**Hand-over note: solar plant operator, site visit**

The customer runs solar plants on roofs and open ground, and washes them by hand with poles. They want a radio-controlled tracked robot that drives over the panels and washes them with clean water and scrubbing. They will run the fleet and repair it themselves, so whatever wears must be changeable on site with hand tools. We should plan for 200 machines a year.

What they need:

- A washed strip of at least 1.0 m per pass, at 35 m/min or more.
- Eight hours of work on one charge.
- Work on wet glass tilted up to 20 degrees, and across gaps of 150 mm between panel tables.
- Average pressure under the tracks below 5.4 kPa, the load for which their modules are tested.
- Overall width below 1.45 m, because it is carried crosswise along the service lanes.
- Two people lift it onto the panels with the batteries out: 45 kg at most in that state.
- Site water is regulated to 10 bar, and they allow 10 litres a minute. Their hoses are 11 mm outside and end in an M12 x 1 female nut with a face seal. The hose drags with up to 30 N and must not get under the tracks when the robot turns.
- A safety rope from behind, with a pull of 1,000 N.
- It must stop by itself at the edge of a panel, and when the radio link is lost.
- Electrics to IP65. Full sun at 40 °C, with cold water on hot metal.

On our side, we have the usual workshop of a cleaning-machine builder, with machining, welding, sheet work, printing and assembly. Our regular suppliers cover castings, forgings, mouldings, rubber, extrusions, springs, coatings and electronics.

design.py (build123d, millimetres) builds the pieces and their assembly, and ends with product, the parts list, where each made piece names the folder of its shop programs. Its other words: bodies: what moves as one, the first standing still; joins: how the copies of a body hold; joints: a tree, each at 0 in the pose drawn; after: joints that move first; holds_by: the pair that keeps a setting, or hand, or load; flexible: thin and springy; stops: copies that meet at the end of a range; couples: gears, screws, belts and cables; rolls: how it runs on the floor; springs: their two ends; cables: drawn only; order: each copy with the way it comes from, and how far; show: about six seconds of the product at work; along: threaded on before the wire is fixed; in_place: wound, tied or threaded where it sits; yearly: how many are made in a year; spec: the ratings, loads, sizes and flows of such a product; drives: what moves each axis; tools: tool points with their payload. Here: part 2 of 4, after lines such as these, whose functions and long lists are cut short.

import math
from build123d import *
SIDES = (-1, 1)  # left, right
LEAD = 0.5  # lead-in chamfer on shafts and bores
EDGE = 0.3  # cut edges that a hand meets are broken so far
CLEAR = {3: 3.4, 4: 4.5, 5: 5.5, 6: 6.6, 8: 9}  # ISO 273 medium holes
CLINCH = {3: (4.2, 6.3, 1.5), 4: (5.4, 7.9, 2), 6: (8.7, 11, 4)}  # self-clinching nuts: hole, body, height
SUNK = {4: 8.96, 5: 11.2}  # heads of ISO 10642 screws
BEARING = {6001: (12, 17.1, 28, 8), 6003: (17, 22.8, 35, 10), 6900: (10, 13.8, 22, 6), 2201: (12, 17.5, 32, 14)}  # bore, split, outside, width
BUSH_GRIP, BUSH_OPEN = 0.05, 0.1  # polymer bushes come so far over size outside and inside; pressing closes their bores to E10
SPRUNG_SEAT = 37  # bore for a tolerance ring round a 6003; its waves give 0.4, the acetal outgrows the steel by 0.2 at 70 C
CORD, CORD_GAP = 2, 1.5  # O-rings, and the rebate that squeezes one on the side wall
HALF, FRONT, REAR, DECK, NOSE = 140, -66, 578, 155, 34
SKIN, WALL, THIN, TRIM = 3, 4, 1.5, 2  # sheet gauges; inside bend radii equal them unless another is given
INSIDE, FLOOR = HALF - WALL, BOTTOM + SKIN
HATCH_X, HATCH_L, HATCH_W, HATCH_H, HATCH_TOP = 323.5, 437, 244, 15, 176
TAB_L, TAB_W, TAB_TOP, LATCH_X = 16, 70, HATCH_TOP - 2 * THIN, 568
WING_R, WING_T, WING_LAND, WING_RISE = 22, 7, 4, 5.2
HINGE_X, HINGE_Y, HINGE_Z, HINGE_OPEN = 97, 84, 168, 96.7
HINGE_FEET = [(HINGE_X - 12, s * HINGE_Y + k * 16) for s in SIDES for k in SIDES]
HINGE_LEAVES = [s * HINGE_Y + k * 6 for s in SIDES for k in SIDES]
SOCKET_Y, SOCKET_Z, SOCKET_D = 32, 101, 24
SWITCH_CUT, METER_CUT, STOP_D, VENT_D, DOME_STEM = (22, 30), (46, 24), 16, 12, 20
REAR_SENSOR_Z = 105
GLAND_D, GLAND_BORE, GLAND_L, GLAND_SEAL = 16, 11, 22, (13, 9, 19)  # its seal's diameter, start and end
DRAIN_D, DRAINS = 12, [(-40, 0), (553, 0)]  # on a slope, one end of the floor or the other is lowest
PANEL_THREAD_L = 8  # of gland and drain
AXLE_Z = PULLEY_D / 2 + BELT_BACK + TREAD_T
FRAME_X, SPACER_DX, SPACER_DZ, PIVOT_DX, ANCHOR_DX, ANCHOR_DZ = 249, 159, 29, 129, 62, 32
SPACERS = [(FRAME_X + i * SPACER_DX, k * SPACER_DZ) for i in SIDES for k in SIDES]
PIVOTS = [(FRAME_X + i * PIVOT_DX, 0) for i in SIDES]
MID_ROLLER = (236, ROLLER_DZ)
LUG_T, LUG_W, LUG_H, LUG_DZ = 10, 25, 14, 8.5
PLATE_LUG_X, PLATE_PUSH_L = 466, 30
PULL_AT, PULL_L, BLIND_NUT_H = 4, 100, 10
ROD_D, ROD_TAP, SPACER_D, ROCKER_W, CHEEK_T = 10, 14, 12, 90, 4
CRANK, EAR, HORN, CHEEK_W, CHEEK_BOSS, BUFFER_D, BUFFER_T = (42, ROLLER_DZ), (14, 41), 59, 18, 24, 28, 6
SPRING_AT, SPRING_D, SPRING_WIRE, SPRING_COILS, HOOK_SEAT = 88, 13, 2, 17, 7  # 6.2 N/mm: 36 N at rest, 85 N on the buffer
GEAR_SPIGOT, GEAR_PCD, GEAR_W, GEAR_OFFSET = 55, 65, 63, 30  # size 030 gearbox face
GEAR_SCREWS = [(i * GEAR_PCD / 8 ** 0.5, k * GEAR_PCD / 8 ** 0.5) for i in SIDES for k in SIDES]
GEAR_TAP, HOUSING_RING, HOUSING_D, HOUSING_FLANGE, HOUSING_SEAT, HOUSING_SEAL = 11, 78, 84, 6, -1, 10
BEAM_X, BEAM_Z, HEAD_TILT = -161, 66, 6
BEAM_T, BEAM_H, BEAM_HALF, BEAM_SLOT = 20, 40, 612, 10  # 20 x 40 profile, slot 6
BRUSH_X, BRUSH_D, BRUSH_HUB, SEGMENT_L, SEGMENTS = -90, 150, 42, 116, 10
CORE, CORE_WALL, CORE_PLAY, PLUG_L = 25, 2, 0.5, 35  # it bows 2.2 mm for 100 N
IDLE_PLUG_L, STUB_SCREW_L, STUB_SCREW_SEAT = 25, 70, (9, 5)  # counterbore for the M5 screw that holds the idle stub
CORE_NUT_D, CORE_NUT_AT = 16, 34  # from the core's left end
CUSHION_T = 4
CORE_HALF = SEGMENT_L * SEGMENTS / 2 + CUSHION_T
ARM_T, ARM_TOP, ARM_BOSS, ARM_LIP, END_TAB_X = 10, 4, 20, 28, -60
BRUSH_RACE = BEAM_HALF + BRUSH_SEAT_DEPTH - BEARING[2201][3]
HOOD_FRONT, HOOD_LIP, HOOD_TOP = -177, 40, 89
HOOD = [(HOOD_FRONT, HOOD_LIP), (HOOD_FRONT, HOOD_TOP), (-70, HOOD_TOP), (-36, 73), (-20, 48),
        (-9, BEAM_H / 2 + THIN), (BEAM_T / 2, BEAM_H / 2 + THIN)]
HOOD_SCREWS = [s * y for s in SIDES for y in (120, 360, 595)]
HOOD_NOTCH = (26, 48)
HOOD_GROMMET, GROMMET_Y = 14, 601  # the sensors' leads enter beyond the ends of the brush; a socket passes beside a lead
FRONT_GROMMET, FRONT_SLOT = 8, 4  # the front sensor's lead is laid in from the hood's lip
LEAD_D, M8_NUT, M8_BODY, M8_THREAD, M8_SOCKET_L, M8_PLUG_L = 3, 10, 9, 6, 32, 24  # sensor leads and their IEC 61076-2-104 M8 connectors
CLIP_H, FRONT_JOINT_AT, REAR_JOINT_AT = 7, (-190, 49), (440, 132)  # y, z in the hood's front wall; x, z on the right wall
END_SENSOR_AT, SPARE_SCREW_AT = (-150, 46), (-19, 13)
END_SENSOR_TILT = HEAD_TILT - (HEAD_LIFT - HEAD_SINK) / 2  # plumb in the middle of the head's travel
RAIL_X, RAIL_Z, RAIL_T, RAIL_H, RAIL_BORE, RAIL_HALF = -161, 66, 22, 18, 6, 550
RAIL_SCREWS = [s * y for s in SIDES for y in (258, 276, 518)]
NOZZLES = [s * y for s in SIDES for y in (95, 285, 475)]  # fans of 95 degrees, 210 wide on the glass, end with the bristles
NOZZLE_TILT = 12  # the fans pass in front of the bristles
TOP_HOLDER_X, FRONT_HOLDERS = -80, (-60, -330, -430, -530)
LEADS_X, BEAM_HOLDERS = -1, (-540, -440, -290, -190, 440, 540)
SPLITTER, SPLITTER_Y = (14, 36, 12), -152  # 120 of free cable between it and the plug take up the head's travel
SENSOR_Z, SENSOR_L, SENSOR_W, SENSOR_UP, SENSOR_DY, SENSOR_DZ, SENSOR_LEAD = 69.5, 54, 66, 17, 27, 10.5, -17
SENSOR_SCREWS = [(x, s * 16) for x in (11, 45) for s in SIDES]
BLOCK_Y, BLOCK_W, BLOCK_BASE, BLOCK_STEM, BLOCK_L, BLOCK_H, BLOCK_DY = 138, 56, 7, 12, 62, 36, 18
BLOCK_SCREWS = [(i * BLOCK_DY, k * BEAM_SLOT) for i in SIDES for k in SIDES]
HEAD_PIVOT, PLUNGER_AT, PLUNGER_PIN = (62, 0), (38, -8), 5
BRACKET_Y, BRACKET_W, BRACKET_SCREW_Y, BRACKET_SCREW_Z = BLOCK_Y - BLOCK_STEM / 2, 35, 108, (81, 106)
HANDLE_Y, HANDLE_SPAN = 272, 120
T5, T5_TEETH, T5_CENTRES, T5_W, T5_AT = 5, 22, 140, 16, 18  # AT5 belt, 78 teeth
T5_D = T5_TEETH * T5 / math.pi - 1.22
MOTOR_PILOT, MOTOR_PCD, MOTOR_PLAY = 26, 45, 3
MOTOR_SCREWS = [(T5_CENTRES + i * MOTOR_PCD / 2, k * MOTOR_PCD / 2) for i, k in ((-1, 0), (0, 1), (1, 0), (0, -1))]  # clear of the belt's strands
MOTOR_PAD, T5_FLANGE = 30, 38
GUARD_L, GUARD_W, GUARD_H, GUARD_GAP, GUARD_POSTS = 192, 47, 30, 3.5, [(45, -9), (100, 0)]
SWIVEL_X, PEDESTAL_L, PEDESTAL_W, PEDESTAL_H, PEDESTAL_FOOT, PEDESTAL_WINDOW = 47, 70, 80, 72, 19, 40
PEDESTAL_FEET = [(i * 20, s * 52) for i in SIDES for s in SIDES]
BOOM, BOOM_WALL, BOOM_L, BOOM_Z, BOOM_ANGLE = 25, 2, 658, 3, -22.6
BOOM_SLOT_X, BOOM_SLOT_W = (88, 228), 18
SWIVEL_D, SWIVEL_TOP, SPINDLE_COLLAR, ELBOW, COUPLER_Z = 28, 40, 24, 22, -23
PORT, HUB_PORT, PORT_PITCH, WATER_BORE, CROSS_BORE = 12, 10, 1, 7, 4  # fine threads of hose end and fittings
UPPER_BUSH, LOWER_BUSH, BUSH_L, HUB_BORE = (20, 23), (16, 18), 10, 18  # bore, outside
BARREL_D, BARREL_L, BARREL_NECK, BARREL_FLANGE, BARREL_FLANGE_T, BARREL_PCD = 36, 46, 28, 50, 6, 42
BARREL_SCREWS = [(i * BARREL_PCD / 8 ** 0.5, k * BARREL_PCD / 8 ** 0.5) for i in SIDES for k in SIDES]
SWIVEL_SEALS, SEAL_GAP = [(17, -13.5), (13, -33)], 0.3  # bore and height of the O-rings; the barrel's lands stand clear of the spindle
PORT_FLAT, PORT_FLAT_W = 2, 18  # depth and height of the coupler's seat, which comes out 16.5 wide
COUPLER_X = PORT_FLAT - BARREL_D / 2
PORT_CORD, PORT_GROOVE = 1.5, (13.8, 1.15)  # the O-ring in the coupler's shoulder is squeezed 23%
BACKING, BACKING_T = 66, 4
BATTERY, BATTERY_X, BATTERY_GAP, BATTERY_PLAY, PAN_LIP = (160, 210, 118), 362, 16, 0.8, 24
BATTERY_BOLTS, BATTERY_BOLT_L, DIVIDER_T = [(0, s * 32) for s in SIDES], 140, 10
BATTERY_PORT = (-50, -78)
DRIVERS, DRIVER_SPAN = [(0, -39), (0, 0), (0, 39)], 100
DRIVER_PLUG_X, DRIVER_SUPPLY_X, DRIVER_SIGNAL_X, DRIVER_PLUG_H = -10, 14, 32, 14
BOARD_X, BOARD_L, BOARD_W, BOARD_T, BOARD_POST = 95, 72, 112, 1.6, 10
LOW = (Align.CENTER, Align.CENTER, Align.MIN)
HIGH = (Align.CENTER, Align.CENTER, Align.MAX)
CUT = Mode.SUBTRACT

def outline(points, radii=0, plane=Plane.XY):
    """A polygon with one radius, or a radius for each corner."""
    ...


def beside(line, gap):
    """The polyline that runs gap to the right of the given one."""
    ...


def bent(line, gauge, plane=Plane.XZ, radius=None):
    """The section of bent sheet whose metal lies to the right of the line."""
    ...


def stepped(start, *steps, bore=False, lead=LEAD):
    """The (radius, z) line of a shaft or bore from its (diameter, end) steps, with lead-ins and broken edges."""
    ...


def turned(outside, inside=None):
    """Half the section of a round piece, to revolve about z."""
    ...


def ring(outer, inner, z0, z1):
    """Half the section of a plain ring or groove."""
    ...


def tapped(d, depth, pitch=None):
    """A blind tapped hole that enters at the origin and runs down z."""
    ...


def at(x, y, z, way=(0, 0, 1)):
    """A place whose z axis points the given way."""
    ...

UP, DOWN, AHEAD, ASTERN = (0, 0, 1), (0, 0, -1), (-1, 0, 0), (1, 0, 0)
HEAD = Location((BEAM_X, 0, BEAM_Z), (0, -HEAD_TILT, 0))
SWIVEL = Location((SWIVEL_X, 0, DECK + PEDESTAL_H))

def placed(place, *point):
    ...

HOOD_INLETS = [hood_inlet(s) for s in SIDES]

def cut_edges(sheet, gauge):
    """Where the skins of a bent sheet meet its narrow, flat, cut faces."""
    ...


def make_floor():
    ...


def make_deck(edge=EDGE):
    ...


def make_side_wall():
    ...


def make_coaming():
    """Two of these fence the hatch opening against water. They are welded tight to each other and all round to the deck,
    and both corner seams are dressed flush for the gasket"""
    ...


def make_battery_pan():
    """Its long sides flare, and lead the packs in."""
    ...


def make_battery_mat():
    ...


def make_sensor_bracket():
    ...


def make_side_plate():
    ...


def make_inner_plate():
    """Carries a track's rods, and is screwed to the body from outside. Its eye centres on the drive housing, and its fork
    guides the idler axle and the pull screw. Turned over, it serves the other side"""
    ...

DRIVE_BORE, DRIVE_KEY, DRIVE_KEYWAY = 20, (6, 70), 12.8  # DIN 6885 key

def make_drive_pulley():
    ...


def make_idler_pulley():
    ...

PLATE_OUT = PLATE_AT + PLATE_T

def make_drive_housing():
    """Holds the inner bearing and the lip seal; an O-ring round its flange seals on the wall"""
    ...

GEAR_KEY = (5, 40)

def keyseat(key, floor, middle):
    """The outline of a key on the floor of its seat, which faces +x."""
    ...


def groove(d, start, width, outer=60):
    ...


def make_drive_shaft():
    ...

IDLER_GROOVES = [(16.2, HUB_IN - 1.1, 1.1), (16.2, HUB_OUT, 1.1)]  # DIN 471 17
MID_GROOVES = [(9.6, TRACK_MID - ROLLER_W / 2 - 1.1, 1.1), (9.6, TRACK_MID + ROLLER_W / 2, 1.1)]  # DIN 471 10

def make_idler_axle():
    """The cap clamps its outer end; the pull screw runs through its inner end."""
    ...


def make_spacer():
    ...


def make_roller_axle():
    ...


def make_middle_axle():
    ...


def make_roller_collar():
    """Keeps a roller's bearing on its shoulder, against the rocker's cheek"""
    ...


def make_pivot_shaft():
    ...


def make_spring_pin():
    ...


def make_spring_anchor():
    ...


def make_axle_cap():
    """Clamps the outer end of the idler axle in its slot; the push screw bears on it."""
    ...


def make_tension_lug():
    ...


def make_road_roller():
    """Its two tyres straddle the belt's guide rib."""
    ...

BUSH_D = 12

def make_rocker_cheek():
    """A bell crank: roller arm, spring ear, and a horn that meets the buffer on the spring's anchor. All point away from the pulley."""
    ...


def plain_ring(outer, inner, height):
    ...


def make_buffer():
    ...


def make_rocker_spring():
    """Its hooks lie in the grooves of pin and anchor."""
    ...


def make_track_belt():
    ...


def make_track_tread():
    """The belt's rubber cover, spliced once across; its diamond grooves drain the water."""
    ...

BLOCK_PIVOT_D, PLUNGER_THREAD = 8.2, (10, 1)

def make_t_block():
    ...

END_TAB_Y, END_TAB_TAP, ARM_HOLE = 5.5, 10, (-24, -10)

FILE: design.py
def make_hood(edge=EDGE):
    with BuildPart() as part:
        extrude(bent(HOOD, THIN), BEAM_HALF, both=True)
        with Locations((HOOD_FRONT, 0, HOOD_TOP)):
            Box(2 * HOOD_NOTCH[0], HOOD_NOTCH[1], 5 * THIN, mode=CUT)
        if edge:
            chamfer(cut_edges(part, THIN), edge)
        with BuildSketch(Plane.YZ.offset(HOOD_FRONT)):
            with Locations(*[(y, RAIL_Z) for y in RAIL_SCREWS]):
                Circle(CLEAR[4] / 2)
            with Locations(*[(s * SENSOR_DY, SENSOR_Z + SENSOR_DZ) for s in SIDES]):
                Circle(CLINCH[4][0] / 2)
            with Locations((0, SENSOR_Z + SENSOR_LEAD)):
                Circle(FRONT_GROMMET / 2)
                Rectangle(FRONT_SLOT, SENSOR_Z + SENSOR_LEAD - HOOD_LIP, align=(Align.CENTER, Align.MAX))
        extrude(amount=THIN, mode=CUT)
        with Locations(*[(0, y, BEAM_H / 2) for y in HOOD_SCREWS]):
            Cylinder(CLEAR[5] / 2, THIN, align=LOW, mode=CUT)
        with Locations(*HOOD_INLETS):
            Cylinder(HOOD_GROMMET / 2, 4 * THIN, mode=CUT)
    return part.part


def hood_end():
    """The left end plate. Its lower edge arches over the stub shaft, and a tab lies on the arm."""
    inner, x0, x1, root = beside(HOOD, THIN)[:-1], -68, -13, ARM_TOP + 4 * THIN
    with BuildPart() as part:
        with BuildSketch(Plane.XZ):
            add(outline(inner + [(x1, BEAM_H / 2), (x1, root), (x0, root), (x0, HOOD_LIP)], [0, THIN, THIN, THIN, THIN, 0, 0, 0, 0, 0]))
            with BuildLine():
                ThreePointArc((-135, HOOD_LIP), (-99, 32), (x0, root))
                Polyline((x0, root), (x0, HOOD_LIP), (-135, HOOD_LIP))
            make_face()
            with Locations(END_SENSOR_AT, SPARE_SCREW_AT):
                Circle(CLEAR[3] / 2, mode=CUT)
        extrude(amount=-THIN)
        extrude(bent([(THIN, root), (THIN, ARM_TOP), (-ARM_T, ARM_TOP)], THIN, Plane.YZ.offset(x0)), x1 - x0)
        with Locations((END_TAB_X, -END_TAB_Y, ARM_TOP)):
            Cylinder(CLEAR[4] / 2, THIN, align=LOW, mode=CUT)
    return part.part


def make_left_hood_end():
    return hood_end()


def make_right_hood_end():
    with BuildPart() as part:
        add(mirror(hood_end(), Plane.XZ, mode=Mode.PRIVATE))
    return part.part


RAIL_FACE, JET = HOOD_FRONT + THIN - RAIL_X, Vector(0, -1, 0).rotate(Axis.Z, -NOZZLE_TILT)
RAIL_HOLES = [*[((RAIL_FACE, 0, z), AHEAD, 4, 7.6, None) for z in RAIL_SCREWS],  # mouth, way out, thread, depth, fine pitch
              *[(tuple(JET * RAIL_H / 2 + Vector(0, 0, z)), tuple(JET), 6, 9.5, None) for z in NOZZLES],
              ((0, RAIL_H / 2, 0), (0, 1, 0), 8, 7.5, 1), *[((0, 0, s * RAIL_HALF), (0, 0, s), 8, 10, 1) for s in SIDES]]


def rail_section():
    """Its underside slopes, and aims the nozzles forward."""
    ends = RAIL_FACE, RAIL_FACE + RAIL_T
    with BuildSketch() as sketch:
        add(outline([(x, RAIL_H / 2) for x in ends] + [(x, (RAIL_H / 2 - x * JET.X) / JET.Y) for x in ends[::-1]], 1))
        Circle(RAIL_BORE / 2, mode=CUT)
    return sketch.sketch


def make_spray_rail():
    """Origin in its water bore; the inlet is on top, the nozzles are below"""
    with BuildPart() as part:
        extrude(rail_section(), RAIL_HALF, both=True)
        for mouth, way, *sizes in RAIL_HOLES:
            with Locations(Plane(mouth, z_dir=way)):
                add(tapped(*sizes), mode=CUT)
    return part.part


def make_brush_core():
    """The idle stub is drawn against its left end; the play at the right end is taken up when the drive stub is bonded in."""
    with BuildPart() as part:
        with BuildSketch(Plane.XY.offset(-CORE_HALF)):
            Rectangle(CORE, CORE)
            Rectangle(CORE - 2 * CORE_WALL, CORE - 2 * CORE_WALL, mode=CUT)
        extrude(amount=2 * CORE_HALF - CORE_PLAY)
        with Locations(at(0, 0, CORE_NUT_AT - CORE_HALF, ASTERN)):
            Hole(CORE_NUT_D / 2)
    return part.part


CORE_NUT = stepped(-CORE / 2, (CORE_NUT_D - 0.1, CORE / 2), lead=0.3)


def make_core_nut():
    """Lies across the core, flush with it, and takes the idle stub's screw. The core's walls bear the pull; the bond only keeps it in line"""
    with BuildPart() as part:
        revolve(turned(CORE_NUT), Axis.Z)
        with Locations(at(0, 0, 0, ASTERN)):
            Hole(5 / 2)
    return part.part


def make_brush_washer():
    """Soft, to take up the scatter and the swelling of the stack of segments."""
    with BuildPart() as part:
        with BuildSketch():
            Circle(BRUSH_HUB / 2 - 0.5)
            RectangleRounded(CORE + 1, CORE + 1, 1, mode=CUT)
        extrude(amount=CUSHION_T)
    return part.part


PLUG_SQUARE, STUB_RACE, STUB_ARM, STUB_COLLAR = CORE - 2 * CORE_WALL - 0.2, BRUSH_RACE - CORE_HALF, BEAM_HALF - CORE_HALF, 32
STUB_STEPS = [(28, 0), (STUB_COLLAR, 3), (28, STUB_RACE - 3), (16, STUB_RACE)]
IDLE_END = STUB_ARM + ARM_T - 1
IDLE_STUB = stepped(-IDLE_PLUG_L, *STUB_STEPS, (12.01, IDLE_END))
DRIVE_STUB = stepped(-PLUG_L, *STUB_STEPS, (12.01, STUB_ARM + ARM_T), (11.97, STUB_ARM + 38))
BRUSH_KEY = (4, 16)
BRUSH_KEYSEAT = (BRUSH_KEY, 3.5, STUB_ARM + ARM_T + T5_AT)


def stub(line):
    """A stub shaft, with a square plug for the core and a collar for the stack of segments."""
    with BuildPart() as part:
        revolve(turned(line), Axis.Z)
        with BuildSketch():
            Circle(CORE)
            Rectangle(PLUG_SQUARE, PLUG_SQUARE, mode=CUT)
        extrude(amount=-PLUG_L, mode=CUT)
    return part.part


def make_idle_stub():
    """It slips into the core, and one screw draws it tight. It comes out with its bearing on it; the segments then slide off."""
    d, depth = STUB_SCREW_SEAT
    with BuildPart() as part:
        add(stub(IDLE_STUB))
        with Locations((0, 0, IDLE_END)):
            CounterBoreHole(CLEAR[5] / 2, d / 2, depth)
    return part.part


def make_drive_stub():
    """It is bonded into the core with epoxy, and stays in the head with its bearing, pulley and belt when the segments are changed."""
    seat = keyseat(*BRUSH_KEYSEAT)
    with BuildPart() as part:
        add(stub(DRIVE_STUB))
        extrude(seat, 4, mode=CUT)
    return part.part


# ---------------------------------------------------------------- hose swivel

NECK_HOLE = BARREL_NECK + 0.4


def make_pedestal():
    """Origin on its top face."""
    b, foot, low = PEDESTAL_W / 2, PEDESTAL_W / 2 + PEDESTAL_FOOT, SKIN - PEDESTAL_H
    with BuildPart() as part:
        extrude(bent([(-foot, low), (-b, low), (-b, 0), (b, 0), (b, low), (foot, low)], SKIN, Plane.YZ), PEDESTAL_L / 2, both=True)
        Hole(NECK_HOLE / 2)
        with Locations(*BARREL_SCREWS):
            CounterSinkHole(CLEAR[4] / 2, SUNK[4] / 2, counter_sink_angle=90)
        with Locations(*PEDESTAL_FEET):
            Hole(CLEAR[4] / 2)
        with Locations(at(0, 0, -31, (0, 1, 0))):
            Hole(PEDESTAL_WINDOW / 2)
    return part.part


def make_pedestal_plate():
    """Stiffens the pedestal's top against the arm's leverage"""
    with BuildPart() as part:
        with BuildSketch():
            RectangleRounded(BACKING, BACKING, 5)
            Circle(NECK_HOLE / 2, mode=CUT)
            with Locations(*BARREL_SCREWS):
                Circle(CLEAR[4] / 2, mode=CUT)
        extrude(amount=BACKING_T)
    return part.part


BARREL_TOP, CLIP_TOP = -SKIN - BACKING_T, -BARREL_L - 1.2
BARREL_OUTSIDE = stepped(-BARREL_L, (BARREL_D, BARREL_TOP - BARREL_FLANGE_T), (BARREL_FLANGE, BARREL_TOP), (BARREL_NECK, -0.5))
LOWER_LAND, UPPER_LAND, PORT_FLOOR = LOWER_BUSH[0] + SEAL_GAP, UPPER_BUSH[0] + SEAL_GAP, COUPLER_Z - 5.5
BARREL_BORE = [(d / 2, z) for d, z in (  # each O-ring meets its land over a slope, and neither passes the port
    (LOWER_BUSH[1] + 2 * LEAD, -BARREL_L), (LOWER_BUSH[1], LEAD - BARREL_L), (LOWER_BUSH[1], BUSH_L - BARREL_L), (LOWER_LAND, BUSH_L - BARREL_L),
    (LOWER_LAND, PORT_FLOOR - 1.5), (LOWER_LAND + 1.2, PORT_FLOOR), (UPPER_LAND, PORT_FLOOR), (UPPER_LAND, -BUSH_L - 1.5), (UPPER_LAND + 1.2, -BUSH_L),
    (UPPER_BUSH[1], -BUSH_L), (UPPER_BUSH[1], -1), (UPPER_BUSH[1] + 2 * LEAD, -0.5))]
SPINDLE = stepped(CLIP_TOP - 4, (LOWER_BUSH[0] - 0.05, COUPLER_Z + 6), (UPPER_BUSH[0] - 0.05, 0), (SPINDLE_COLLAR, BOOM_Z), (HUB_BORE - 0.05, SWIVEL_TOP))
SPINDLE_GROOVES = [*[(d, z - 1.35, 2.7) for d, z in SWIVEL_SEALS], (15.2, CLIP_TOP - 1.1, 1.1)]  # O-rings, DIN 471 16
WATER_DEPTH = SWIVEL_TOP - COUPLER_Z + CROSS_BORE / 2
HUB_OUTSIDE = stepped(BOOM_Z, (SWIVEL_D, SWIVEL_TOP))
HUB_INSIDE = stepped(BOOM_Z, (HUB_BORE, SWIVEL_TOP), bore=True)


def make_spindle():
    """Turns with the arm, and carries the water down to a cross hole between its O-rings"""
    r, floor = WATER_BORE / 2, SWIVEL_TOP - WATER_DEPTH
    with BuildPart() as part:
        revolve(turned(SPINDLE, [(0, SPINDLE[0][1]), (0, floor - 0.6 * r), (r, floor), (r, SWIVEL_TOP)]), Axis.Z)
        with Locations((0, 0, SWIVEL_TOP)):
            add(tapped(HUB_PORT, HUB_PORT + 1, PORT_PITCH), mode=CUT)
        for sizes in SPINDLE_GROOVES:
            revolve(groove(*sizes), Axis.Z, mode=CUT)
        with Locations(at(0, 0, COUPLER_Z, AHEAD)):
            Hole(CROSS_BORE / 2)
    return part.part


def make_swivel_barrel():
    """Hangs under the pedestal's top. Its bushes stand 36 apart and bear the arm's leverage; the water leaves between them,
    through a milled flat on which the coupler seats and seals"""
    with BuildPart() as part:
        revolve(turned(BARREL_OUTSIDE, BARREL_BORE), Axis.Z)
        with Locations(*BARREL_SCREWS):
            Hole(4 / 2)
        with Locations(at(COUPLER_X, 0, COUPLER_Z, AHEAD)):
            Box(BARREL_D, PORT_FLAT_W, PORT_FLAT, align=LOW, mode=CUT)
            Cylinder(HUB_PORT / 2, -COUPLER_X, align=HIGH, mode=CUT)
    return part.part


def make_swivel_hub():
    """The arm's eye. It is reamed after welding, and bonded on the spindle."""
    with BuildPart() as part:
        revolve(turned(HUB_OUTSIDE, HUB_INSIDE), Axis.Z)
    return part.part


def make_thrust_washer():
    """Runs between circlip and barrel when the water lifts the spindle"""
    return plain_ring(SPINDLE_COLLAR, LOWER_LAND, 1)


BOOM_START = 7.5


def boom_slot(margin):
    with BuildSketch() as sketch:
        with Locations((sum(BOOM_SLOT_X) / 2, 0)):
            RectangleRounded(BOOM_SLOT_X[1] - BOOM_SLOT_X[0] + 2 * margin, BOOM_SLOT_W + 2 * margin, 5.5 + margin)
    return sketch.sketch


def make_hose_arm():
    """Square tube, coped to the hub; the hose comes up through its slot."""
    with BuildPart() as part:
        with BuildSketch(Plane.YZ.offset(BOOM_START)):
            Rectangle(BOOM, BOOM)
            Rectangle(BOOM - 2 * BOOM_WALL, BOOM - 2 * BOOM_WALL, mode=CUT)
        extrude(amount=BOOM_L - BOOM_START)
        Hole(SWIVEL_D / 2)
        with BuildSketch():
            add(boom_slot(0))
        extrude(amount=BOOM, mode=CUT)
    return part.part


# ---------------------------------------------------------------- standard parts

def hexagon(flats, plane=Plane.XY):
    return outline([(flats / 3 ** 0.5 * math.cos(k * math.pi / 3), flats / 3 ** 0.5 * math.sin(k * math.pi / 3)) for k in range(6)], plane=plane)


def socket_screw(d, length, head, key, depth):
    with BuildPart() as part:
        revolve(turned([(d / 2 - 0.5, -length), (d / 2, 0.5 - length), (d / 2, 0), *head]), Axis.Z)
        extrude(hexagon(key, Plane.XY.offset(head[-1][1])), -depth, mode=CUT)
    return part.part


def cap_screw(d, length):
    r, key = {4: (3.5, 3), 5: (4.25, 4), 6: (5, 5), 8: (6.5, 6)}[d]
    return socket_screw(d, length, [(r, 0), (r, 0.9 * d), (r - 0.1 * d, d)], key, 0.55 * d)


def button_screw(d, length):
    r, key = {3: (2.85, 2), 4: (3.8, 2.5), 5: (4.75, 3), 6: (5.25, 4)}[d]
    return socket_screw(d, length, [(r, 0), (r, 0.08 * d), (0.9 * r, 0.22 * d), (0.7 * r, 0.41 * d), (0.4 * r, 0.55 * d)], key, 0.3 * d)


def sunk_screw(d, length):
    r = SUNK[d] / 2
    with BuildPart() as part:
        revolve(turned([(d / 2 - 0.5, -length), (d / 2, 0.5 - length), (d / 2, d / 2 - r), (r, 0)]), Axis.Z)
        extrude(hexagon(0.6 * d), -0.4 * d, mode=CUT)
    return part.part


def set_screw(d, length):
    with BuildPart() as part:
        revolve(turned([(d / 2 - 0.5, -length), (d / 2, 0.5 - length), (d / 2, 0)]), Axis.Z)
        extrude(hexagon(d / 2), -d / 2, mode=CUT)
    return part.part


def hex_bolt(d, length):
    flats, height = {5: (8, 3.5), 6: (10, 4)}[d]
    with BuildPart() as part:
        extrude(hexagon(flats), height)
        revolve(turned([(d / 2 - 0.5, -length), (d / 2, 0.5 - length), (d / 2, 0)]), Axis.Z)
    return part.part


def nut(d, flats, height, collar=0):
    with BuildPart() as part:
        extrude(hexagon(flats), height)
        if collar:
            Cylinder(0.45 * flats, height + collar, align=LOW)
        Hole(d / 2)
    return part.part


def round_part(outside, bore=0):
    """A bought part that is round, from its (diameter, z) line."""
    line = [(d / 2, z) for d, z in outside]
    with BuildPart() as part:
        revolve(turned(line, [(bore / 2, line[0][1]), (bore / 2, line[-1][1])]), Axis.Z)
    return part.part


def clinch_nut(d):
    hole, body, height = CLINCH[d]
    return round_part([(hole, -0.9), (hole, 0), (body, 0), (body, height)], d)


def blind_nut():
    """A closed M6 clinch nut, which keeps the body tight."""
    hole, body, _ = CLINCH[6]
    with BuildPart() as part:
        add(round_part([(hole, -0.9), (hole, 0), (body, 0), (body, BLIND_NUT_H)]))
        with Locations((0, 0, BLIND_NUT_H - 1)):
            Cylinder(6 / 2, BLIND_NUT_H, align=HIGH, mode=CUT)
    return part.part


def inner_ring(number):
    bore, split, _, width = BEARING[number]
    with BuildPart() as part:
        revolve(turned([(split / 2, 0), (split / 2, width)], [(bore / 2 + 0.3, 0), (bore / 2, 0.3), (bore / 2, width - 0.3), (bore / 2 + 0.3, width)]), Axis.Z)
    return part.part


def outer_ring(number):
    _, split, outside, width = BEARING[number]
    return round_part([(outside - 0.6, 0), (outside, 0.3), (outside, width - 0.3), (outside - 0.6, width)], split + 0.1)


def circlip(outer, inner, thickness):
    with BuildPart() as part:
        revolve(ring(outer, inner, 0, thickness), Axis.Z, 335)
    return part.part


def parallel_key(key):
    seat = keyseat(key, 0, 0)
    with BuildPart() as part:
        extrude(seat, key[0])
    return part.part


def o_ring(bore, cord):
    with BuildPart() as part:
        Torus((bore + cord) / 2, cord / 2)
    return part.part


def grommet(hole, panel, bore):
    """Slit, so that it goes round a lead that is already laid."""
    with BuildPart() as part:
        add(round_part([(hole, -panel - 1.5), (hole + 1.6, -panel), (hole, -panel), (hole, 0), (hole + 4, 0), (hole + 3, 1.5)], bore))
        Box(hole, 0.3, hole, align=(Align.MIN, Align.CENTER, Align.CENTER), mode=CUT)
    return part.part


def t_nut():
    """M5, for slot 6; z = 0 is the face of the beam."""
    half = [(2.9, -0.6), (2.9, -1.8), (5, -1.8), (5, -3.3), (2.9, -5.4)]
    with BuildPart() as part:
        extrude(outline(half + [(-x, z) for x, z in half[::-1]], plane=Plane.XZ), 5, both=True)
        Hole(5 / 2)
    return part.part


# ---------------------------------------------------------------- bought units

def make_track_gearmotor():
    """Right-angle gearbox, motor and brake, about the middle of the hollow shaft"""
    with BuildPart() as part:
        extrude(outline([(-40, -40), (40, -40), (40, 57), (-28, 57), (-40, 40)], 6), GEAR_W / 2, both=True)
        Cylinder(GEAR_SPIGOT / 2, GEAR_W + 5)
        with Locations(at(40, GEAR_OFFSET, 0, ASTERN)):
            Cylinder(22, 10, align=LOW)
        with BuildSketch(Plane.YZ.offset(48)):
            with Locations((GEAR_OFFSET, 0)):
                RectangleRounded(54, 54, 8)
        extrude(amount=102)
        with Locations(at(150, GEAR_OFFSET, 0, ASTERN)):
            Cylinder(26, 34, align=LOW)
        Hole(25.2 / 2)
        Cylinder(35.2 / 2, GEAR_W - 19.8, mode=CUT)
        with Locations(*[at(x, y, s * GEAR_W / 2, (0, 0, s)) for x, y in GEAR_SCREWS for s in SIDES]):
            Cylinder(6 / 2, GEAR_TAP, align=HIGH, mode=CUT)
    return part.part


def keyed_bore(d, key, depth):
    """A DIN 6885 hub bore with its keyway on +x."""
    with BuildSketch() as sketch:
        Circle(d / 2)
        Rectangle(d / 2 + depth, key[0], align=(Align.MIN, Align.CENTER))
    return sketch.sketch


def make_track_output():
    with BuildPart() as part:
        Cylinder(25 / 2, GEAR_W)
        Cylinder(35 / 2, GEAR_W - 20)
        extrude(keyed_bore(14, GEAR_KEY, 2.3), GEAR_W, both=True, mode=CUT)
    return part.part


def make_brush_gearmotor():
    """Planetary gearbox, square adapter and motor; z = 0 is the mounting face."""
    with BuildPart() as part:
        revolve(turned([(25, -182), (29, -180), (29, -172), (28, -172), (28, -112), (24, -112), (24, -12), (27, -12), (27, 0),
                        (MOTOR_PILOT / 2, 0), (MOTOR_PILOT / 2, 3)]), Axis.Z)
        with BuildSketch(Plane.XY.offset(-112)):
            RectangleRounded(60, 60, 5)
        extrude(amount=24)
        with Locations(at(-6, 30, -100, (0, 1, 0)), at(-6, -30, -100, (0, -1, 0))):
            Cylinder(4.5, 5, align=HIGH, mode=CUT)
        extrude(hexagon(14, Plane((0, -13, -182))), -12)
        with Locations((0, 0, -112)):
            with GridLocations(48, 48, 2, 2):
                Cylinder(3.5, 4, align=HIGH)
        with Locations((0, 0, -182)):
            with PolarLocations(20, 4, start_angle=45):
                Cylinder(2.8, 2, align=HIGH)
        with Locations((0, 0, -10)):
            Cylinder(12.2 / 2, 13, align=LOW, mode=CUT)
        with Locations(*[(x - T5_CENTRES, y) for x, y in MOTOR_SCREWS]):
            Cylinder(5 / 2, 10, align=HIGH, mode=CUT)
    return part.part


def make_brush_output():
    seat = keyseat(BRUSH_KEY, BRUSH_KEYSEAT[1], ARM_T + T5_AT)
    with BuildPart() as part:
        revolve(turned(stepped(-9.9, (12, 38))), Axis.Z)
        extrude(seat, 4, mode=CUT)
    return part.part


T5_HUB = -13


def make_timing_pulley():
    """About the middle of its teeth; the hub has a set screw"""
    r, face = T5_D / 2, T5_W / 2 + 0.5
    with BuildPart() as part:
        Cylinder(r, 2 * face)
        with BuildSketch():
            with PolarLocations(r, T5_TEETH, start_angle=90):
                add(outline([(0.5, -2.1), (0.5, 2.1), (-1.6, 1.25), (-1.6, -1.25)]))
        extrude(amount=face, both=True, mode=CUT)
        revolve(ring(T5_FLANGE, 0, face, face + 1), Axis.Z)
        revolve(turned([(12, -face - 8), (12, -face - 1), (T5_FLANGE / 2, -face - 1), (T5_FLANGE / 2, -face)]), Axis.Z)
        extrude(keyed_bore(12, BRUSH_KEY, 1.8), 20, both=True, mode=CUT)
        with Locations(at(0, 0, T5_HUB, (0, -1, 0))):
            Cylinder(4 / 2, 12, align=LOW, mode=CUT)
    return part.part


def bristle_row(tufts, start):
    """Tufts round the hub, with the glass toward +y: those that meet it bend, and trail along it."""
    r, root, glass = BRUSH_D / 2, BRUSH_HUB / 2 - 1, placed(HEAD, BRUSH_X, 0, 0)[2]
    angles = [math.radians(start + k * 360 / tufts) for k in range(tufts)]
    with BuildSketch() as row:
        with PolarLocations(0, tufts, start):
            add(outline([(root, -0.7), (r, -2), (r, 2), (root, 0.7)]))
        for angle in [a for a in angles if (r - 4) * math.sin(a) > glass]:
            knee, trail = glass / math.tan(angle), r - glass / math.sin(angle)
            add(outline([(knee - 1, glass + 1), (knee - 1, glass - 3), (knee + trail, glass - 2), (knee + trail, glass + 1)]))
        with Locations((0, glass)):
            Rectangle(BRUSH_D, r, align=(Align.CENTER, Align.MIN), mode=CUT)
    return row.sketch


def make_brush_segment():
    count, tufts = 8, 30
    rows = [Location((0, 0, SEGMENT_L * k / count + 2), HEAD_TILT) * bristle_row(tufts, k * 135 / tufts) for k in range(count)]
    with BuildPart() as part:
        Cylinder(BRUSH_HUB / 2, SEGMENT_L, align=LOW)
        for row in rows:
            extrude(row, SEGMENT_L / count - 4)
        Box(CORE + 0.4, CORE + 0.4, SEGMENT_L, align=LOW, mode=CUT)
    return part.part


def make_handle():
    """A moulded bridge handle, ribbed inside its grip; its feet stand on x = 0."""
    b = HANDLE_SPAN / 2
    with BuildPart() as part:
        extrude(outline([(0, -b - 10), (40, -b - 10), (40, b + 10), (0, b + 10), (0, b - 10), (27, b - 14), (27, 14 - b), (0, 10 - b)],
                        [0, 14, 14, 0, 0, 9, 9, 0]), 10, both=True)
        fillet([e for e in part.edges().group_by(Axis.Z)[0] + part.edges().group_by(Axis.Z)[-1] if e.center().X > 1], 3)
        for s in SIDES:
            extrude(outline([(6, 7.5 - b), (31, 11.5 - b), (31, b - 11.5), (6, b - 7.5)], [0, 11, 11, 0], Plane.XY.offset(s * 3.5)), 2, both=True, mode=CUT)
        with Locations(*[at(40, s * b, 0, ASTERN) for s in SIDES]):
            CounterBoreHole(CLEAR[5] / 2, 5, 40 - BLOCK_BASE)
    return part.part


def make_plunger():
    """Index plunger with a pull ring; z = 0 is the outer face of the block."""
    d = PLUNGER_THREAD[0]
    with BuildPart() as part:
        add(round_part([(PLUNGER_PIN - 1, -18), (PLUNGER_PIN, -17.5), (PLUNGER_PIN, -11), (d, -11), (d, 0), (11, 0), (11, 20), (6, 20), (6, 29)]))
        extrude(hexagon(14), 6)
        with Locations((0, -12, 26)):
            Torus(12, 1.2)
    return part.part


CODINGS = {"A": 0, "B": 135}  # where the key stands on the power plug and on the signal plug


def coded_socket(coding):
    """Panel socket; z = 0 is the outer face of the wall."""
    with BuildPart() as part:
        add(round_part([(SOCKET_D, -16), (SOCKET_D, 0), (33, 0), (33, 3), (22, 3), (22, 18)]))
        with Locations((0, 15, 0)):
            Box(9, 5, 3, align=LOW)
        with Locations((0, 17, 3)):
            Box(9, 2.6, 16, align=LOW)
        with PolarLocations(11, 1, CODINGS[coding]):
            with Locations((0, 0, 6)):
                Box(4, 3, 12, align=LOW, mode=CUT)
    return part.part


def coded_plug(coding):
    with BuildPart() as part:
        add(round_part([(29, 5), (31, 6), (31, 16), (30, 17), (30, 41), (27, 43)]))
        Cylinder(22 / 2, 18, align=LOW, mode=CUT)
        with PolarLocations(11, 1, CODINGS[coding]):
            with Locations((0, 0, 7)):
                Box(3.4, 2.6, 11, align=LOW)
        with PolarLocations(15.3, 8, start_angle=22.5):
            with Locations((0, 0, 21)):
                Cylinder(1.3, 17, align=LOW, mode=CUT)
    return part.part


def make_plug_gland():
    with BuildPart() as part:
        add(round_part([(24, 43), (24, 47), (27, 48), (27, 64), (24, 70), (16, 75)]))
        with PolarLocations(14.5, 8):
            with Locations((0, 0, 50)):
                Cylinder(2.2, 22, align=LOW, mode=CUT)
    return part.part


def make_dust_cap():
    """Hangs by its strap from the socket's neck."""
    with BuildPart() as part:
        revolve(ring(28, 21.9, 3, 5), Axis.Z)
        extrude(outline([(3, -13), (5, -13), (5, -19), (25, -30), (24, -32), (3, -20.5)], plane=Plane.ZY), 3, both=True)
        with Locations(at(0, -37, 33, (1, 0, 0))):
            Cylinder(13, 10)
            Cylinder(10, 8, align=LOW, mode=CUT)
    return part.part


def make_hinge_base():
    """Friction hinge, about its pin: the leaf on the deck."""
    low = DECK - HINGE_Z
    with BuildPart() as part:
        with BuildSketch(Plane.XZ):
            Circle(6)
            add(outline([(-6, 0), (-6, low), (4, low), (4, 0)]))
        extrude(amount=24, both=True)
        Box(14, 24, 20, mode=CUT)
        Cylinder(2, 48, rotation=(90, 0, 0))
        with Locations((-7, 0, low)):
            Box(22, 48, 3, align=LOW)
        with Locations(*[(x - HINGE_X, y - HINGE_Y) for x, y in HINGE_FEET[2:]]):
            Hole(CLEAR[4] / 2)
    return part.part


HINGE_REACH = HATCH_X - HATCH_L / 2 - HINGE_X


def make_hinge_leaf():
    with BuildPart() as part:
        with BuildSketch(Plane.XZ):
            Circle(6)
            Rectangle(HINGE_REACH, 10, align=(Align.MIN, Align.CENTER))
            Circle(2, mode=CUT)
        extrude(amount=11.9, both=True)
        with Locations(*[at(HINGE_REACH, y - HINGE_Y, 0, ASTERN) for y in HINGE_LEAVES[2:]]):
            Cylinder(3 / 2, 5.5, align=HIGH, mode=CUT)
    return part.part


LATCH_H = TAB_TOP - DECK


def make_latch_post():
    with BuildPart() as part:
        add(round_part([(4, -8), (4, 0), (10, 0), (10, LATCH_H), (6, LATCH_H), (6, LATCH_H + WING_T), (9, LATCH_H + WING_T), (9, LATCH_H + WING_T + 2)]))
        extrude(hexagon(11), 5)
    return part.part

def make_latch_wing():
    """A half disc, whose underside rises to both sides: a quarter turn draws the hatch 5 mm down onto the gasket."""
    with BuildPart() as part:
        with BuildSketch():
            Circle(WING_R)
            Rectangle(WING_R, 2 * WING_R, align=(Align.MIN, Align.CENTER), mode=CUT)
            Circle(8)
        extrude(amount=WING_T)
        for s in SIDES:
            extrude(outline([(s * WING_LAND, 0), (s * WING_R, 0), (s * WING_R, WING_RISE)], plane=Plane.YZ), WING_R, both=True, mode=CUT)
        Hole(3)
        with Locations((-8, 0, WING_T)):
            Box(4, 38, 9, align=LOW)
    return part.part


def make_dome():
    """Signal lamp and antenna under one translucent cap."""
    with BuildPart() as part:
        revolve(outline([(0, -11), (DOME_STEM / 2, -11), (DOME_STEM / 2, 0), (27, 0), (27, 5), (24, 5), (24, 33), (0, 33)],
                        [0, 0, 0, 0, 1, 0, 22, 0], Plane.XZ), Axis.Z)
    return part.part


def make_edge_sensor():
    """Hangs under its bracket and looks down; its short lead ends in an M8 plug."""
    with BuildPart() as part:
        with BuildSketch():
            with Locations((28, 0)):
                RectangleRounded(44, 44, 4)
        extrude(amount=-22)
        with Locations(*[(32, s * 10, -22) for s in SIDES]):
            Cylinder(8, 3, align=HIGH)
        with Locations(*SENSOR_SCREWS):
            Cylinder(3 / 2, 8, align=HIGH, mode=CUT)
    return part.part


END_SENSOR_T, END_SENSOR_PORT = 17, (6.7, 0, 25)


def make_end_sensor():
    """Sits in a front corner of the hood, its lower edge against the front wall, with an M8 plug in its back. Over the head's travel it leans
    7 degrees each way, inside its beam of 10, and the glass lies 78 to 134 below it. Bristles lie 18 degrees and spray 14 off its axis"""
    with BuildPart() as part:
        with Locations((END_SENSOR_PORT[0], 0, 13)):
            Box(32, END_SENSOR_T, 36, align=(Align.MAX, Align.CENTER, Align.CENTER))
        with Locations((-15, 0, -5)):
            Cylinder(7, 1, align=HIGH)
        with Locations(at(*END_SENSOR_PORT, ASTERN)):
            Cylinder(8 / 2, M8_THREAD, align=LOW)
        Cylinder(3 / 2, END_SENSOR_T, rotation=(90, 0, 0), mode=CUT)
    return part.part


def make_sensor_socket():
    """M8 socket with a coupling nut, moulded onto a lead; z = 0 is its mouth"""
    with BuildPart() as part:
        add(round_part([(M8_NUT - 1, 0), (M8_NUT, 0.5), (M8_NUT, 10), (M8_BODY, 10), (M8_BODY, M8_SOCKET_L - 8), (5, M8_SOCKET_L)]))
        Cylinder(8 / 2, M8_THREAD + 0.5, align=LOW, mode=CUT)
    return part.part


def make_sensor_plug():
    """M8 plug, moulded onto an edge sensor's lead; z = 0 is its shoulder"""
    return round_part([(5, -M8_PLUG_L), (M8_BODY, 8 - M8_PLUG_L), (M8_BODY, 0), (8, 0), (8, M8_THREAD)])


def make_plug_clip():
    """A springy C on an adhesive pad, in the frame of the plug that it grips; the wall lies toward -x"""
    with BuildPart() as part:
        with BuildSketch(Plane.XY.offset(-8)):
            Circle(M8_BODY / 2 + 1)
            with Locations((-CLIP_H, 0)):
                Rectangle(2, 13, align=(Align.MIN, Align.CENTER))
            Circle(M8_BODY / 2, mode=CUT)
            Rectangle(M8_BODY, M8_BODY - 1, align=(Align.MIN, Align.CENTER), mode=CUT)
        extrude(amount=6, both=True)
    return part.part


def panel_part(cut, bezel, depth):
    """A snap-in part for the rear wall; z = 0 is the wall's outer face."""
    w = cut[0] / 2 - 0.1
    with BuildPart() as part:
        Box(cut[0] - 0.2, cut[1] - 0.2, depth, align=HIGH)
        with BuildSketch():
            RectangleRounded(cut[0] + 5, cut[1] + 5, 2)
        extrude(amount=bezel)
        for s in SIDES:
            extrude(outline([(s * w, -SKIN), (s * (w + 0.6), -SKIN), (s * w, -SKIN - 6)], plane=Plane.XZ), 4, both=True)
            with Locations((s * (w - 1.6), 0, 0)):
                Box(1.2, cut[1], depth - 2, align=HIGH, mode=CUT)
    return part.part


def make_main_switch():
    with BuildPart() as part:
        add(panel_part(SWITCH_CUT, 3, 22))
        extrude(outline([(-12, 3), (12, 3), (12, 9), (0, 5.5), (-12, 5)], plane=Plane.YZ), 8, both=True)
    return part.part


def make_charge_meter():
    with BuildPart() as part:
        add(panel_part(METER_CUT, 3, 18))
        with Locations((0, 0, 3)):
            Box(38, 16, 0.6, align=HIGH, mode=CUT)
    return part.part


def make_rope_eye():
    """DIN 580 M8."""
    with BuildPart() as part:
        add(round_part([(8, -13), (8, 0), (20, 0), (18, 6)]))
        with Locations(at(0, 0, 18.5, (0, 1, 0))):
            Torus(14, 4)
    return part.part


def make_battery():
    """Its strap lies over its centre of mass."""
    top = BATTERY[2]
    with BuildPart() as part:
        Box(*BATTERY, align=LOW)
        fillet(part.edges().filter_by(Axis.Z), 6)
        chamfer(part.edges().group_by(Axis.Z)[0], 4)
        extrude(outline([(-66, top), (-51, top + 9), (51, top + 9), (66, top), (58, top), (50, top + 6), (-50, top + 6), (-58, top)], plane=Plane.YZ), 10, both=True)
        with Locations((*BATTERY_PORT, top)):
            Box(10, 21, 10, align=HIGH, mode=CUT)
    return part.part


def make_battery_plug():
    with BuildPart() as part:
        Box(10.04, 21.04, 10, align=HIGH)
        Box(24, 24, 14, align=LOW)
    return part.part


GEAR_FOOT = 2.5


def switchgear(length, width, height, span):
    """A unit on a foot plate with two screw holes."""
    with BuildPart() as part:
        Box(span + 10, width, GEAR_FOOT, align=LOW)
        Box(length, width, height, align=LOW)
        with GridLocations(span, 1, 2, 1):
            Hole(CLEAR[4] / 2)
    return part.part


DRIVER_H, CONTACTOR_H, FUSE_H, BUS_H = 48, 40, 30, 18


def make_motor_driver():
    with BuildPart() as part:
        add(switchgear(88, 35, DRIVER_H - 9, DRIVER_SPAN))
        with Locations((0, 0, DRIVER_H)):
            Box(76, 11, 9, align=HIGH)
        with Locations((0, 0, 8)):
            with GridLocations(8, 31, 10, 2):
                Box(4, 4, DRIVER_H, align=LOW, mode=CUT)
        extrude(Pos(DRIVER_PLUG_X, 0, DRIVER_H) * keyed_outline(0), -8, mode=CUT)
    return part.part


def keyed_outline(grip):
    """A motor plug's nose; one corner is cut off."""
    a, b = 10 + grip, 4 + grip
    return outline([(-a, -b), (a, -b), (a, b - 3), (a - 3, b), (-a, b)])


def make_driver_plug():
    with BuildPart() as part:
        extrude(keyed_outline(0.02), -8)
        Box(24, 11, DRIVER_PLUG_H, align=LOW)
    return part.part


def make_splitter():
    """Moulded onto the head's sensor cable; three leads leave it, each with an M8 socket at its end"""
    with BuildPart() as part:
        Box(*SPLITTER, align=LOW)
        fillet(part.edges().group_by(Axis.Z)[-1].filter_by(Axis.Y), 2)
    return part.part


def make_elbow():
    """Screws into the spindle; z = 0 is the hub's top."""
    with BuildPart() as part:
        Box(ELBOW, ELBOW, ELBOW, align=LOW)
        chamfer(part.edges(), 1)
        Cylinder(HUB_PORT / 2, HUB_PORT - 0.5, align=HIGH)
        with Locations(at(0, 0, ELBOW / 2, ASTERN)):
            Cylinder(PORT / 2, 31, align=LOW)
            Cylinder(3, 31, align=LOW, mode=CUT)
        with Locations((0, 0, ELBOW / 2 + 3)):
            Cylinder(2.5, 30, align=HIGH, mode=CUT)
    return part.part


def make_hose_end():
    """Union nut and crimped ferrule of the supply hose. The seal on its floor seats on the elbow's nipple"""
    with BuildPart() as part:
        add(round_part([(15, 0), (15, 22), (11, 22), (11, 25), (15, 25), (15, 30), (13.5, 31), (15, 33), (15, 37), (13.5, 38), (15, 40), (15, 44), (13.5, 45), (15, 47), (15, 52)]))
        extrude(hexagon(17, Plane.XY.offset(3)), 15)
        Cylinder(PORT / 2, PORT, align=LOW, mode=CUT)
        Hole(3)
    return part.part


COUPLER_L, COUPLER_THREAD, TUBE_D, TUBE_GRIP = 39, 6, 8, 16


def make_coupler():
    """A push-in fitting whose valve the tube opens. Its shoulder seats metal to metal round an O-ring."""
    with BuildPart() as part:
        add(round_part([(HUB_PORT, -COUPLER_THREAD), (HUB_PORT, 0), (16, 0), (16, 2), (13, 2), (13, 11), (22, 12), (22, 16), (19, 18), (19, 30), (24, 32),
                        (24, COUPLER_L - 1), (22, COUPLER_L)]))
        extrude(hexagon(14, Plane.XY.offset(2)), 8)
        revolve(ring(PORT_GROOVE[0], HUB_PORT, 0, PORT_GROOVE[1]), Axis.Z, mode=CUT)
        Hole(3)
        with Locations((0, 0, COUPLER_L)):
            Cylinder(TUBE_D / 2, TUBE_GRIP, align=HIGH, mode=CUT)
            Cylinder(7, 2, align=HIGH, mode=CUT)
    return part.part


def make_slot_grommet():
    """Edge strip round the end of the arm's slot, where the hose lies; z = 0 is the arm's top"""
    lips, throat, opening = boom_slot(1.4), boom_slot(0), boom_slot(-1)
    with BuildPart() as part:
        extrude(throat, -BOOM_WALL)
        for z in (0, -BOOM_WALL - 0.8):
            extrude(Pos(0, 0, z) * lips, 0.8)
        extrude(opening, BOOM, both=True, mode=CUT)
        split(bisect_by=Plane.YZ.offset(BOOM_SLOT_X[1] - 25))
    return part.part


def make_end_grommet():
    """A slit plug in the arm's tip; z = 0 is the tube's end"""
    with BuildPart() as part:
        Box(BOOM - 2 * BOOM_WALL + 0.1, BOOM - 2 * BOOM_WALL + 0.1, 12, align=HIGH)
        with BuildSketch():
            RectangleRounded(BOOM, BOOM, 2)
        extrude(amount=1.5)
        Hole(14 / 2)
        Box(0.5, BOOM, BOOM, align=(Align.CENTER, Align.MIN, Align.CENTER), mode=CUT)
    return part.part


def cable_holder(width, height, gate):
    """A pad with a loop for cables that run along x, which are pressed in through its gate; z = 0 is its adhesive face"""
    with BuildPart() as part:
        Box(14, width + 4, 1.5, align=LOW)
        extrude(bent([(width / 2 + 1, 1), (width / 2 + 1, height + 2.5), (-width / 2 - 1, height + 2.5), (-width / 2 - 1, 1)][::-1], 1, Plane.YZ, 0.5), 2.5, both=True)
        with Locations((0, 0, height)):
            Box(14, gate, 4, align=LOW, mode=CUT)
    return part.part


def hex_fitting(thread, length, flats, line, bore):
    with BuildPart() as part:
        add(round_part([(thread, -length), (thread, 0), *line]))
        extrude(hexagon(flats), 4)
        if bore:
            Hole(bore / 2)
    return part.part


INLET_H = 18


def make_inlet_fitting():
    with BuildPart() as part:
        add(hex_fitting(8, 6, 13, [(12, 0), (12, 5), (15, 6), (15, INLET_H)], 5))
        revolve(turned([(6, INLET_H - 8), (6, INLET_H - 6), (5.5, INLET_H - 6), (5.5, INLET_H)]), Axis.Z, mode=CUT)
    return part.part


def make_inlet_collar():
    return round_part([(12, -8), (12, -6), (11, -6), (11, 1.5), (16, 1.5), (16, 3.5)], TUBE_D)


def make_guard_post():
    with BuildPart() as part:
        add(hex_fitting(4, 8, 7, [(7, 0), (7, GUARD_H)], 0))
        with Locations((0, 0, GUARD_H)):
            Hole(4 / 2, 10)
    return part.part


def make_battery_knob():
    return round_part([(12, 0), (12, 7.8), (24, 7.8), (24, 13.8)], 6)


def make_stop_button():
    return round_part([(15, -24), (15, -12), (STOP_D, -12), (STOP_D, 0), (20, 0), (20, 4), (14, 4), (14, 11), (30, 12), (30, 17), (20, 21)])


def make_vent():
    """Lets the sealed body breathe when cold water meets it in the sun"""
    return hex_fitting(VENT_D, 10, 17, [(16, 0), (16, 6), (14, 7)], 0)


def make_drain():
    """Lets condensed or spilt water out, and no spray in; its inlet is level with the floor. z = 0 is the floor's underside"""
    with BuildPart() as part:
        add(hex_fitting(DRAIN_D, PANEL_THREAD_L, 17, [(16, 0), (16, 4), (14, 5)], 0))
        Cylinder(5 / 2, PANEL_THREAD_L, align=HIGH, mode=CUT)
        with Locations((0, 0, -SKIN)):
            Box(DRAIN_D, 3, 1.5, align=HIGH, mode=CUT)
    return part.part


def make_drain_nut():
    """Castellated on the face that seats, so that the water runs under it"""
    with BuildPart() as part:
        add(nut(DRAIN_D, 17, 5))
        with PolarLocations(0, 3):
            Box(3, 2 * DRAIN_D, 1.5, align=LOW, mode=CUT)
    return part.part


def make_wall_gland():
    """Body and cap, fitted from inside; z = 0 is the wall's inner face. Its bore passes the rear sensor's plug"""
    d, start, end = GLAND_SEAL
    with BuildPart() as part:
        add(hex_fitting(GLAND_D, PANEL_THREAD_L, 20, [(GLAND_D, 7), (18, 7), (18, GLAND_L - 3), (14, GLAND_L)], GLAND_BORE))
        extrude(hexagon(19, Plane.XY.offset(7)), 9)
        Hole(GLAND_BORE / 2)
        revolve(ring(d, 0, start, end), Axis.Z, mode=CUT)
    return part.part


def make_gland_seal():
    """Slit to go round the lead; the cap squeezes it shut and a tenth into the lead's sheath"""
    d, start, end = GLAND_SEAL
    return round_part([(d, start), (d, end)], 0.9 * LEAD_D)


def make_receiver():
    with BuildPart() as part:
        Box(46, 26, 14, align=LOW)
    return part.part


# ---------------------------------------------------------------- places

def track(s, x, station, z=0, way=1):
    """A place in a track unit; its z axis points outward (way 1) or inward (-1)."""
    return at(x, s * (HALF + station), AXLE_Z + z, (0, s * way, 0))


def upright(y, x=0, z=AXLE_Z):
    """A flat piece that stands along the robot, its thickness running from y to the left."""
    return Location((x, y, z), (90, 0, 0))


def head(s, x, y, z, way=1):
    """A place in the brush head; its z axis points outward (way 1) or inward (-1)."""
    return HEAD * at(x, s * y, z, (0, s * way, 0))


def drive_side(x, y, z=0):
    """A place on the line from brush to motor, y outside the right end of the beam; z points outward."""
    return HEAD * upright(BEAM_HALF + y, BRUSH_X, 0) * Location((x, z, 0), (180, 0, 0))


ROCKERS = [(s, x, way) for s in SIDES for (x, _), way in zip(PIVOTS, (1, -1))]  # side, pivot, way to its roller
ROLLERS = [(s, x + way * CRANK[0]) for s, x, way in ROCKERS] + [(s, MID_ROLLER[0]) for s in SIDES]
BATTERIES = [BATTERY_X + k * (BATTERY[0] + BATTERY_GAP) / 2 for k in SIDES]
SOCKETS = [Location(Plane((FRONT, s * SOCKET_Y, SOCKET_Z), x_dir=(0, -1, 0), z_dir=AHEAD)) for s in SIDES]
SENSOR_BRACKETS = [HEAD * Location((HOOD_FRONT, 0, SENSOR_Z), 180), Location((REAR, 0, REAR_SENSOR_Z))]
FRAME_SCREWS = SPACERS + [MID_ROLLER]
PLATE_PUSH_Y = HALF + PLATE_OUT + LUG_H / 2
HANDLE_FEET = [s * HANDLE_Y + k * HANDLE_SPAN / 2 for s in SIDES for k in SIDES]
BLOCK_FEET = [(s * BLOCK_Y + y, z) for s in SIDES for y, z in BLOCK_SCREWS]


RAIL = HEAD * upright(0, RAIL_X, RAIL_Z)
NOZZLE_PLACES = [RAIL * Location(Plane(JET * RAIL_H / 2 + Vector(0, 0, z), z_dir=JET)) for z in NOZZLES]
HOLDER_PLACES = ([at(TOP_HOLDER_X, s * GROMMET_Y, HOOD_TOP - THIN, DOWN) for s in SIDES]
                 + [at(HOOD_FRONT + THIN, y, SENSOR_Z + SENSOR_LEAD, ASTERN) for y in FRONT_HOLDERS]
                 + [Location((LEADS_X, y, BEAM_H / 2 + THIN), 90) for y in BEAM_HOLDERS])
END_SENSORS = [HEAD * at(END_SENSOR_AT[0], s * (BEAM_HALF - THIN - END_SENSOR_T / 2), END_SENSOR_AT[1]) * Rot(0, END_SENSOR_TILT, 0) for s in SIDES]
SENSOR_JOINTS = [HEAD * at(HOOD_FRONT + THIN + CLIP_H, *FRONT_JOINT_AT, (0, -1, 0)),  # z points away from the sensor, x away from the wall
                 Location(Plane((REAR_JOINT_AT[0], INSIDE - CLIP_H, REAR_JOINT_AT[1]), x_dir=(0, -1, 0), z_dir=AHEAD))]
SENSOR_SOCKETS = [place * at(*END_SENSOR_PORT, ASTERN) for place in END_SENSORS] + SENSOR_JOINTS
GLAND = at(REAR - SKIN, 0, REAR_SENSOR_Z + SENSOR_LEAD, AHEAD)
COUPLER = SWIVEL * at(COUPLER_X, 0, COUPLER_Z, AHEAD)
WASHER_5, WASHER_8 = 1, 1.6


def spring_ends(s, x, way):
    """Where the hooks of a rocker's spring pass behind its pin and its anchor."""
    pin = Vector(x + way * EAR[0], s * (HALF + SPRING_AT), AXLE_Z + EAR[1])
    anchor = Vector(FRAME_X - way * ANCHOR_DX, pin.Y, AXLE_Z + ANCHOR_DZ)
    along = (anchor - pin).normalized()
    behind = along * (HOOK_SEAT + SPRING_WIRE) / 2
    return pin - behind, anchor + behind, along


if __name__ == "__main__":
    side_wall, coaming, side_plate, cheek = make_side_wall(), make_coaming(), make_side_plate(), make_rocker_cheek()
    housing, drive_shaft, drive_pulley, idler_pulley = make_drive_housing(), make_drive_shaft(), make_drive_pulley(), make_idler_pulley()
    idler_axle, inner_plate, axle_cap, lug = make_idler_axle(), make_inner_plate(), make_axle_cap(), make_tension_lug()
    spacer, pivot_shaft, anchor, spring_pin = make_spacer(), make_pivot_shaft(), make_spring_anchor(), make_spring_pin()
    roller, roller_axle, middle_axle, buffer = make_road_roller(), make_roller_axle(), make_middle_axle(), make_buffer()
    spring, belt, tread = make_rocker_spring(), make_track_belt(), make_track_tread()
    gearmotor, gear_output, driver, battery = make_track_gearmotor(), make_track_output(), make_motor_driver(), make_battery()
    t_block, handle, plunger, segment = make_t_block(), make_handle(), make_plunger(), make_brush_segment()
    brush_washer, timing_pulley, slot_nut = make_brush_washer(), make_timing_pulley(), t_nut()
    sensor_bracket, edge_sensor, end_sensor = make_sensor_bracket(), make_edge_sensor(), make_end_sensor()
    plug_gland, dust_cap, driver_plug, wall_nut = make_plug_gland(), make_dust_cap(), make_driver_plug(), blind_nut()
    hinge_base, hinge_leaf, battery_plug = make_hinge_base(), make_hinge_leaf(), make_battery_plug()
    inner, outer = {n: inner_ring(n) for n in BEARING}, {n: outer_ring(n) for n in BEARING}
    button = {size: button_screw(*size) for size in ((3, 6), (3, 8), (4, 8), (4, 10), (4, 12), (5, 6), (5, 8), (5, 16), (6, 16))}
    cap = {size: cap_screw(*size) for size in ((4, 10), (5, 12), (5, 16), (5, 20), (6, 12), (6, 20), (8, 30))}
    key = {size: parallel_key(size) for size in (GEAR_KEY, DRIVE_KEY, BRUSH_KEY)}
    sunk = {d: sunk_screw(d, 16) for d in SUNK}
    bolt = {length: hex_bolt(d, length) for d, length in ((6, PLATE_PUSH_L), (5, PULL_L), (6, BATTERY_BOLT_L))}
    clinch_4, clinch_6, grub, battery_mat = clinch_nut(4), clinch_nut(6), set_screw(4, 6), make_battery_mat()
    knob, guard_post = make_battery_knob(), make_guard_post()
    nut_3, nut_6, nut_8, socket_nut = nut(3, 5.5, 2.4), nut(6, 10, 5.2), nut(8, 13, 6.8, 2.4), nut(SOCKET_D, 28, 4)
    seal, shaft_clip, standoff = plain_ring(30, 19.97, 7), circlip(23.6, 19, 1.2), plain_ring(CLINCH[3][0], 3, BOARD_POST)
    bush = round_part([(18, -1), (18, 0), (BUSH_D + BUSH_GRIP, 0), (BUSH_D + BUSH_GRIP, CHEEK_T)], 10 + BUSH_OPEN)
    nozzle, rail_plug = hex_fitting(6, 6, 9, [(8, 0), (8, 8), (5, 10)], 1), hex_fitting(8, 8, 11, [(9, 0), (9, 4)], 0)
    housing_ring, collar = o_ring(HOUSING_RING, CORD), make_roller_collar()
    tolerance_ring, hood_grommet = plain_ring(SPRUNG_SEAT, BEARING[6003][2] - 0.02, BEARING[6003][3]), grommet(HOOD_GROMMET, THIN, 6.6)
    idler_clip, roller_clip = circlip(20.8, IDLER_GROOVES[0][0], 1), circlip(13.2, MID_GROOVES[0][0], 1)
    washer_5, washer_8 = plain_ring(10, 5.3, WASHER_5), plain_ring(16, 8.4, WASHER_8)
    small_holder, large_holder = cable_holder(7, 6, 2.4), cable_holder(12, 11, 6)
    sensor_socket, sensor_plug, plug_clip, drain, drain_nut = make_sensor_socket(), make_sensor_plug(), make_plug_clip(), make_drain(), make_drain_nut()
    upper_bush, lower_bush = [plain_ring(outside + BUSH_GRIP, bore + BUSH_OPEN, BUSH_L) for bore, outside in (UPPER_BUSH, LOWER_BUSH)]

    assembly = Compound(children=[
        Location() * make_floor(),  # Floor-1
        Location() * make_deck(),  # Deck-1
        *[upright(y) * side_wall for y in (-INSIDE, HALF)],  # Side wall
        *[Location((HATCH_X, 0, DECK), turn) * coaming for turn in (0, 180)],  # Coaming
        Location((BATTERY_X, 0, FLOOR)) * make_battery_pan(),  # Battery pan-1
        *[at(x, y, DECK - SKIN, DOWN) * clinch_4 for x, y in [*HINGE_FEET, *[(SWIVEL_X + x, y) for x, y in PEDESTAL_FEET], (LATCH_X, 0)]],  # Deck nut
        *[at(FRONT + SKIN, s * BRACKET_SCREW_Y, z, ASTERN) * clinch_6 for s in SIDES for z in BRACKET_SCREW_Z],  # Front wall nut
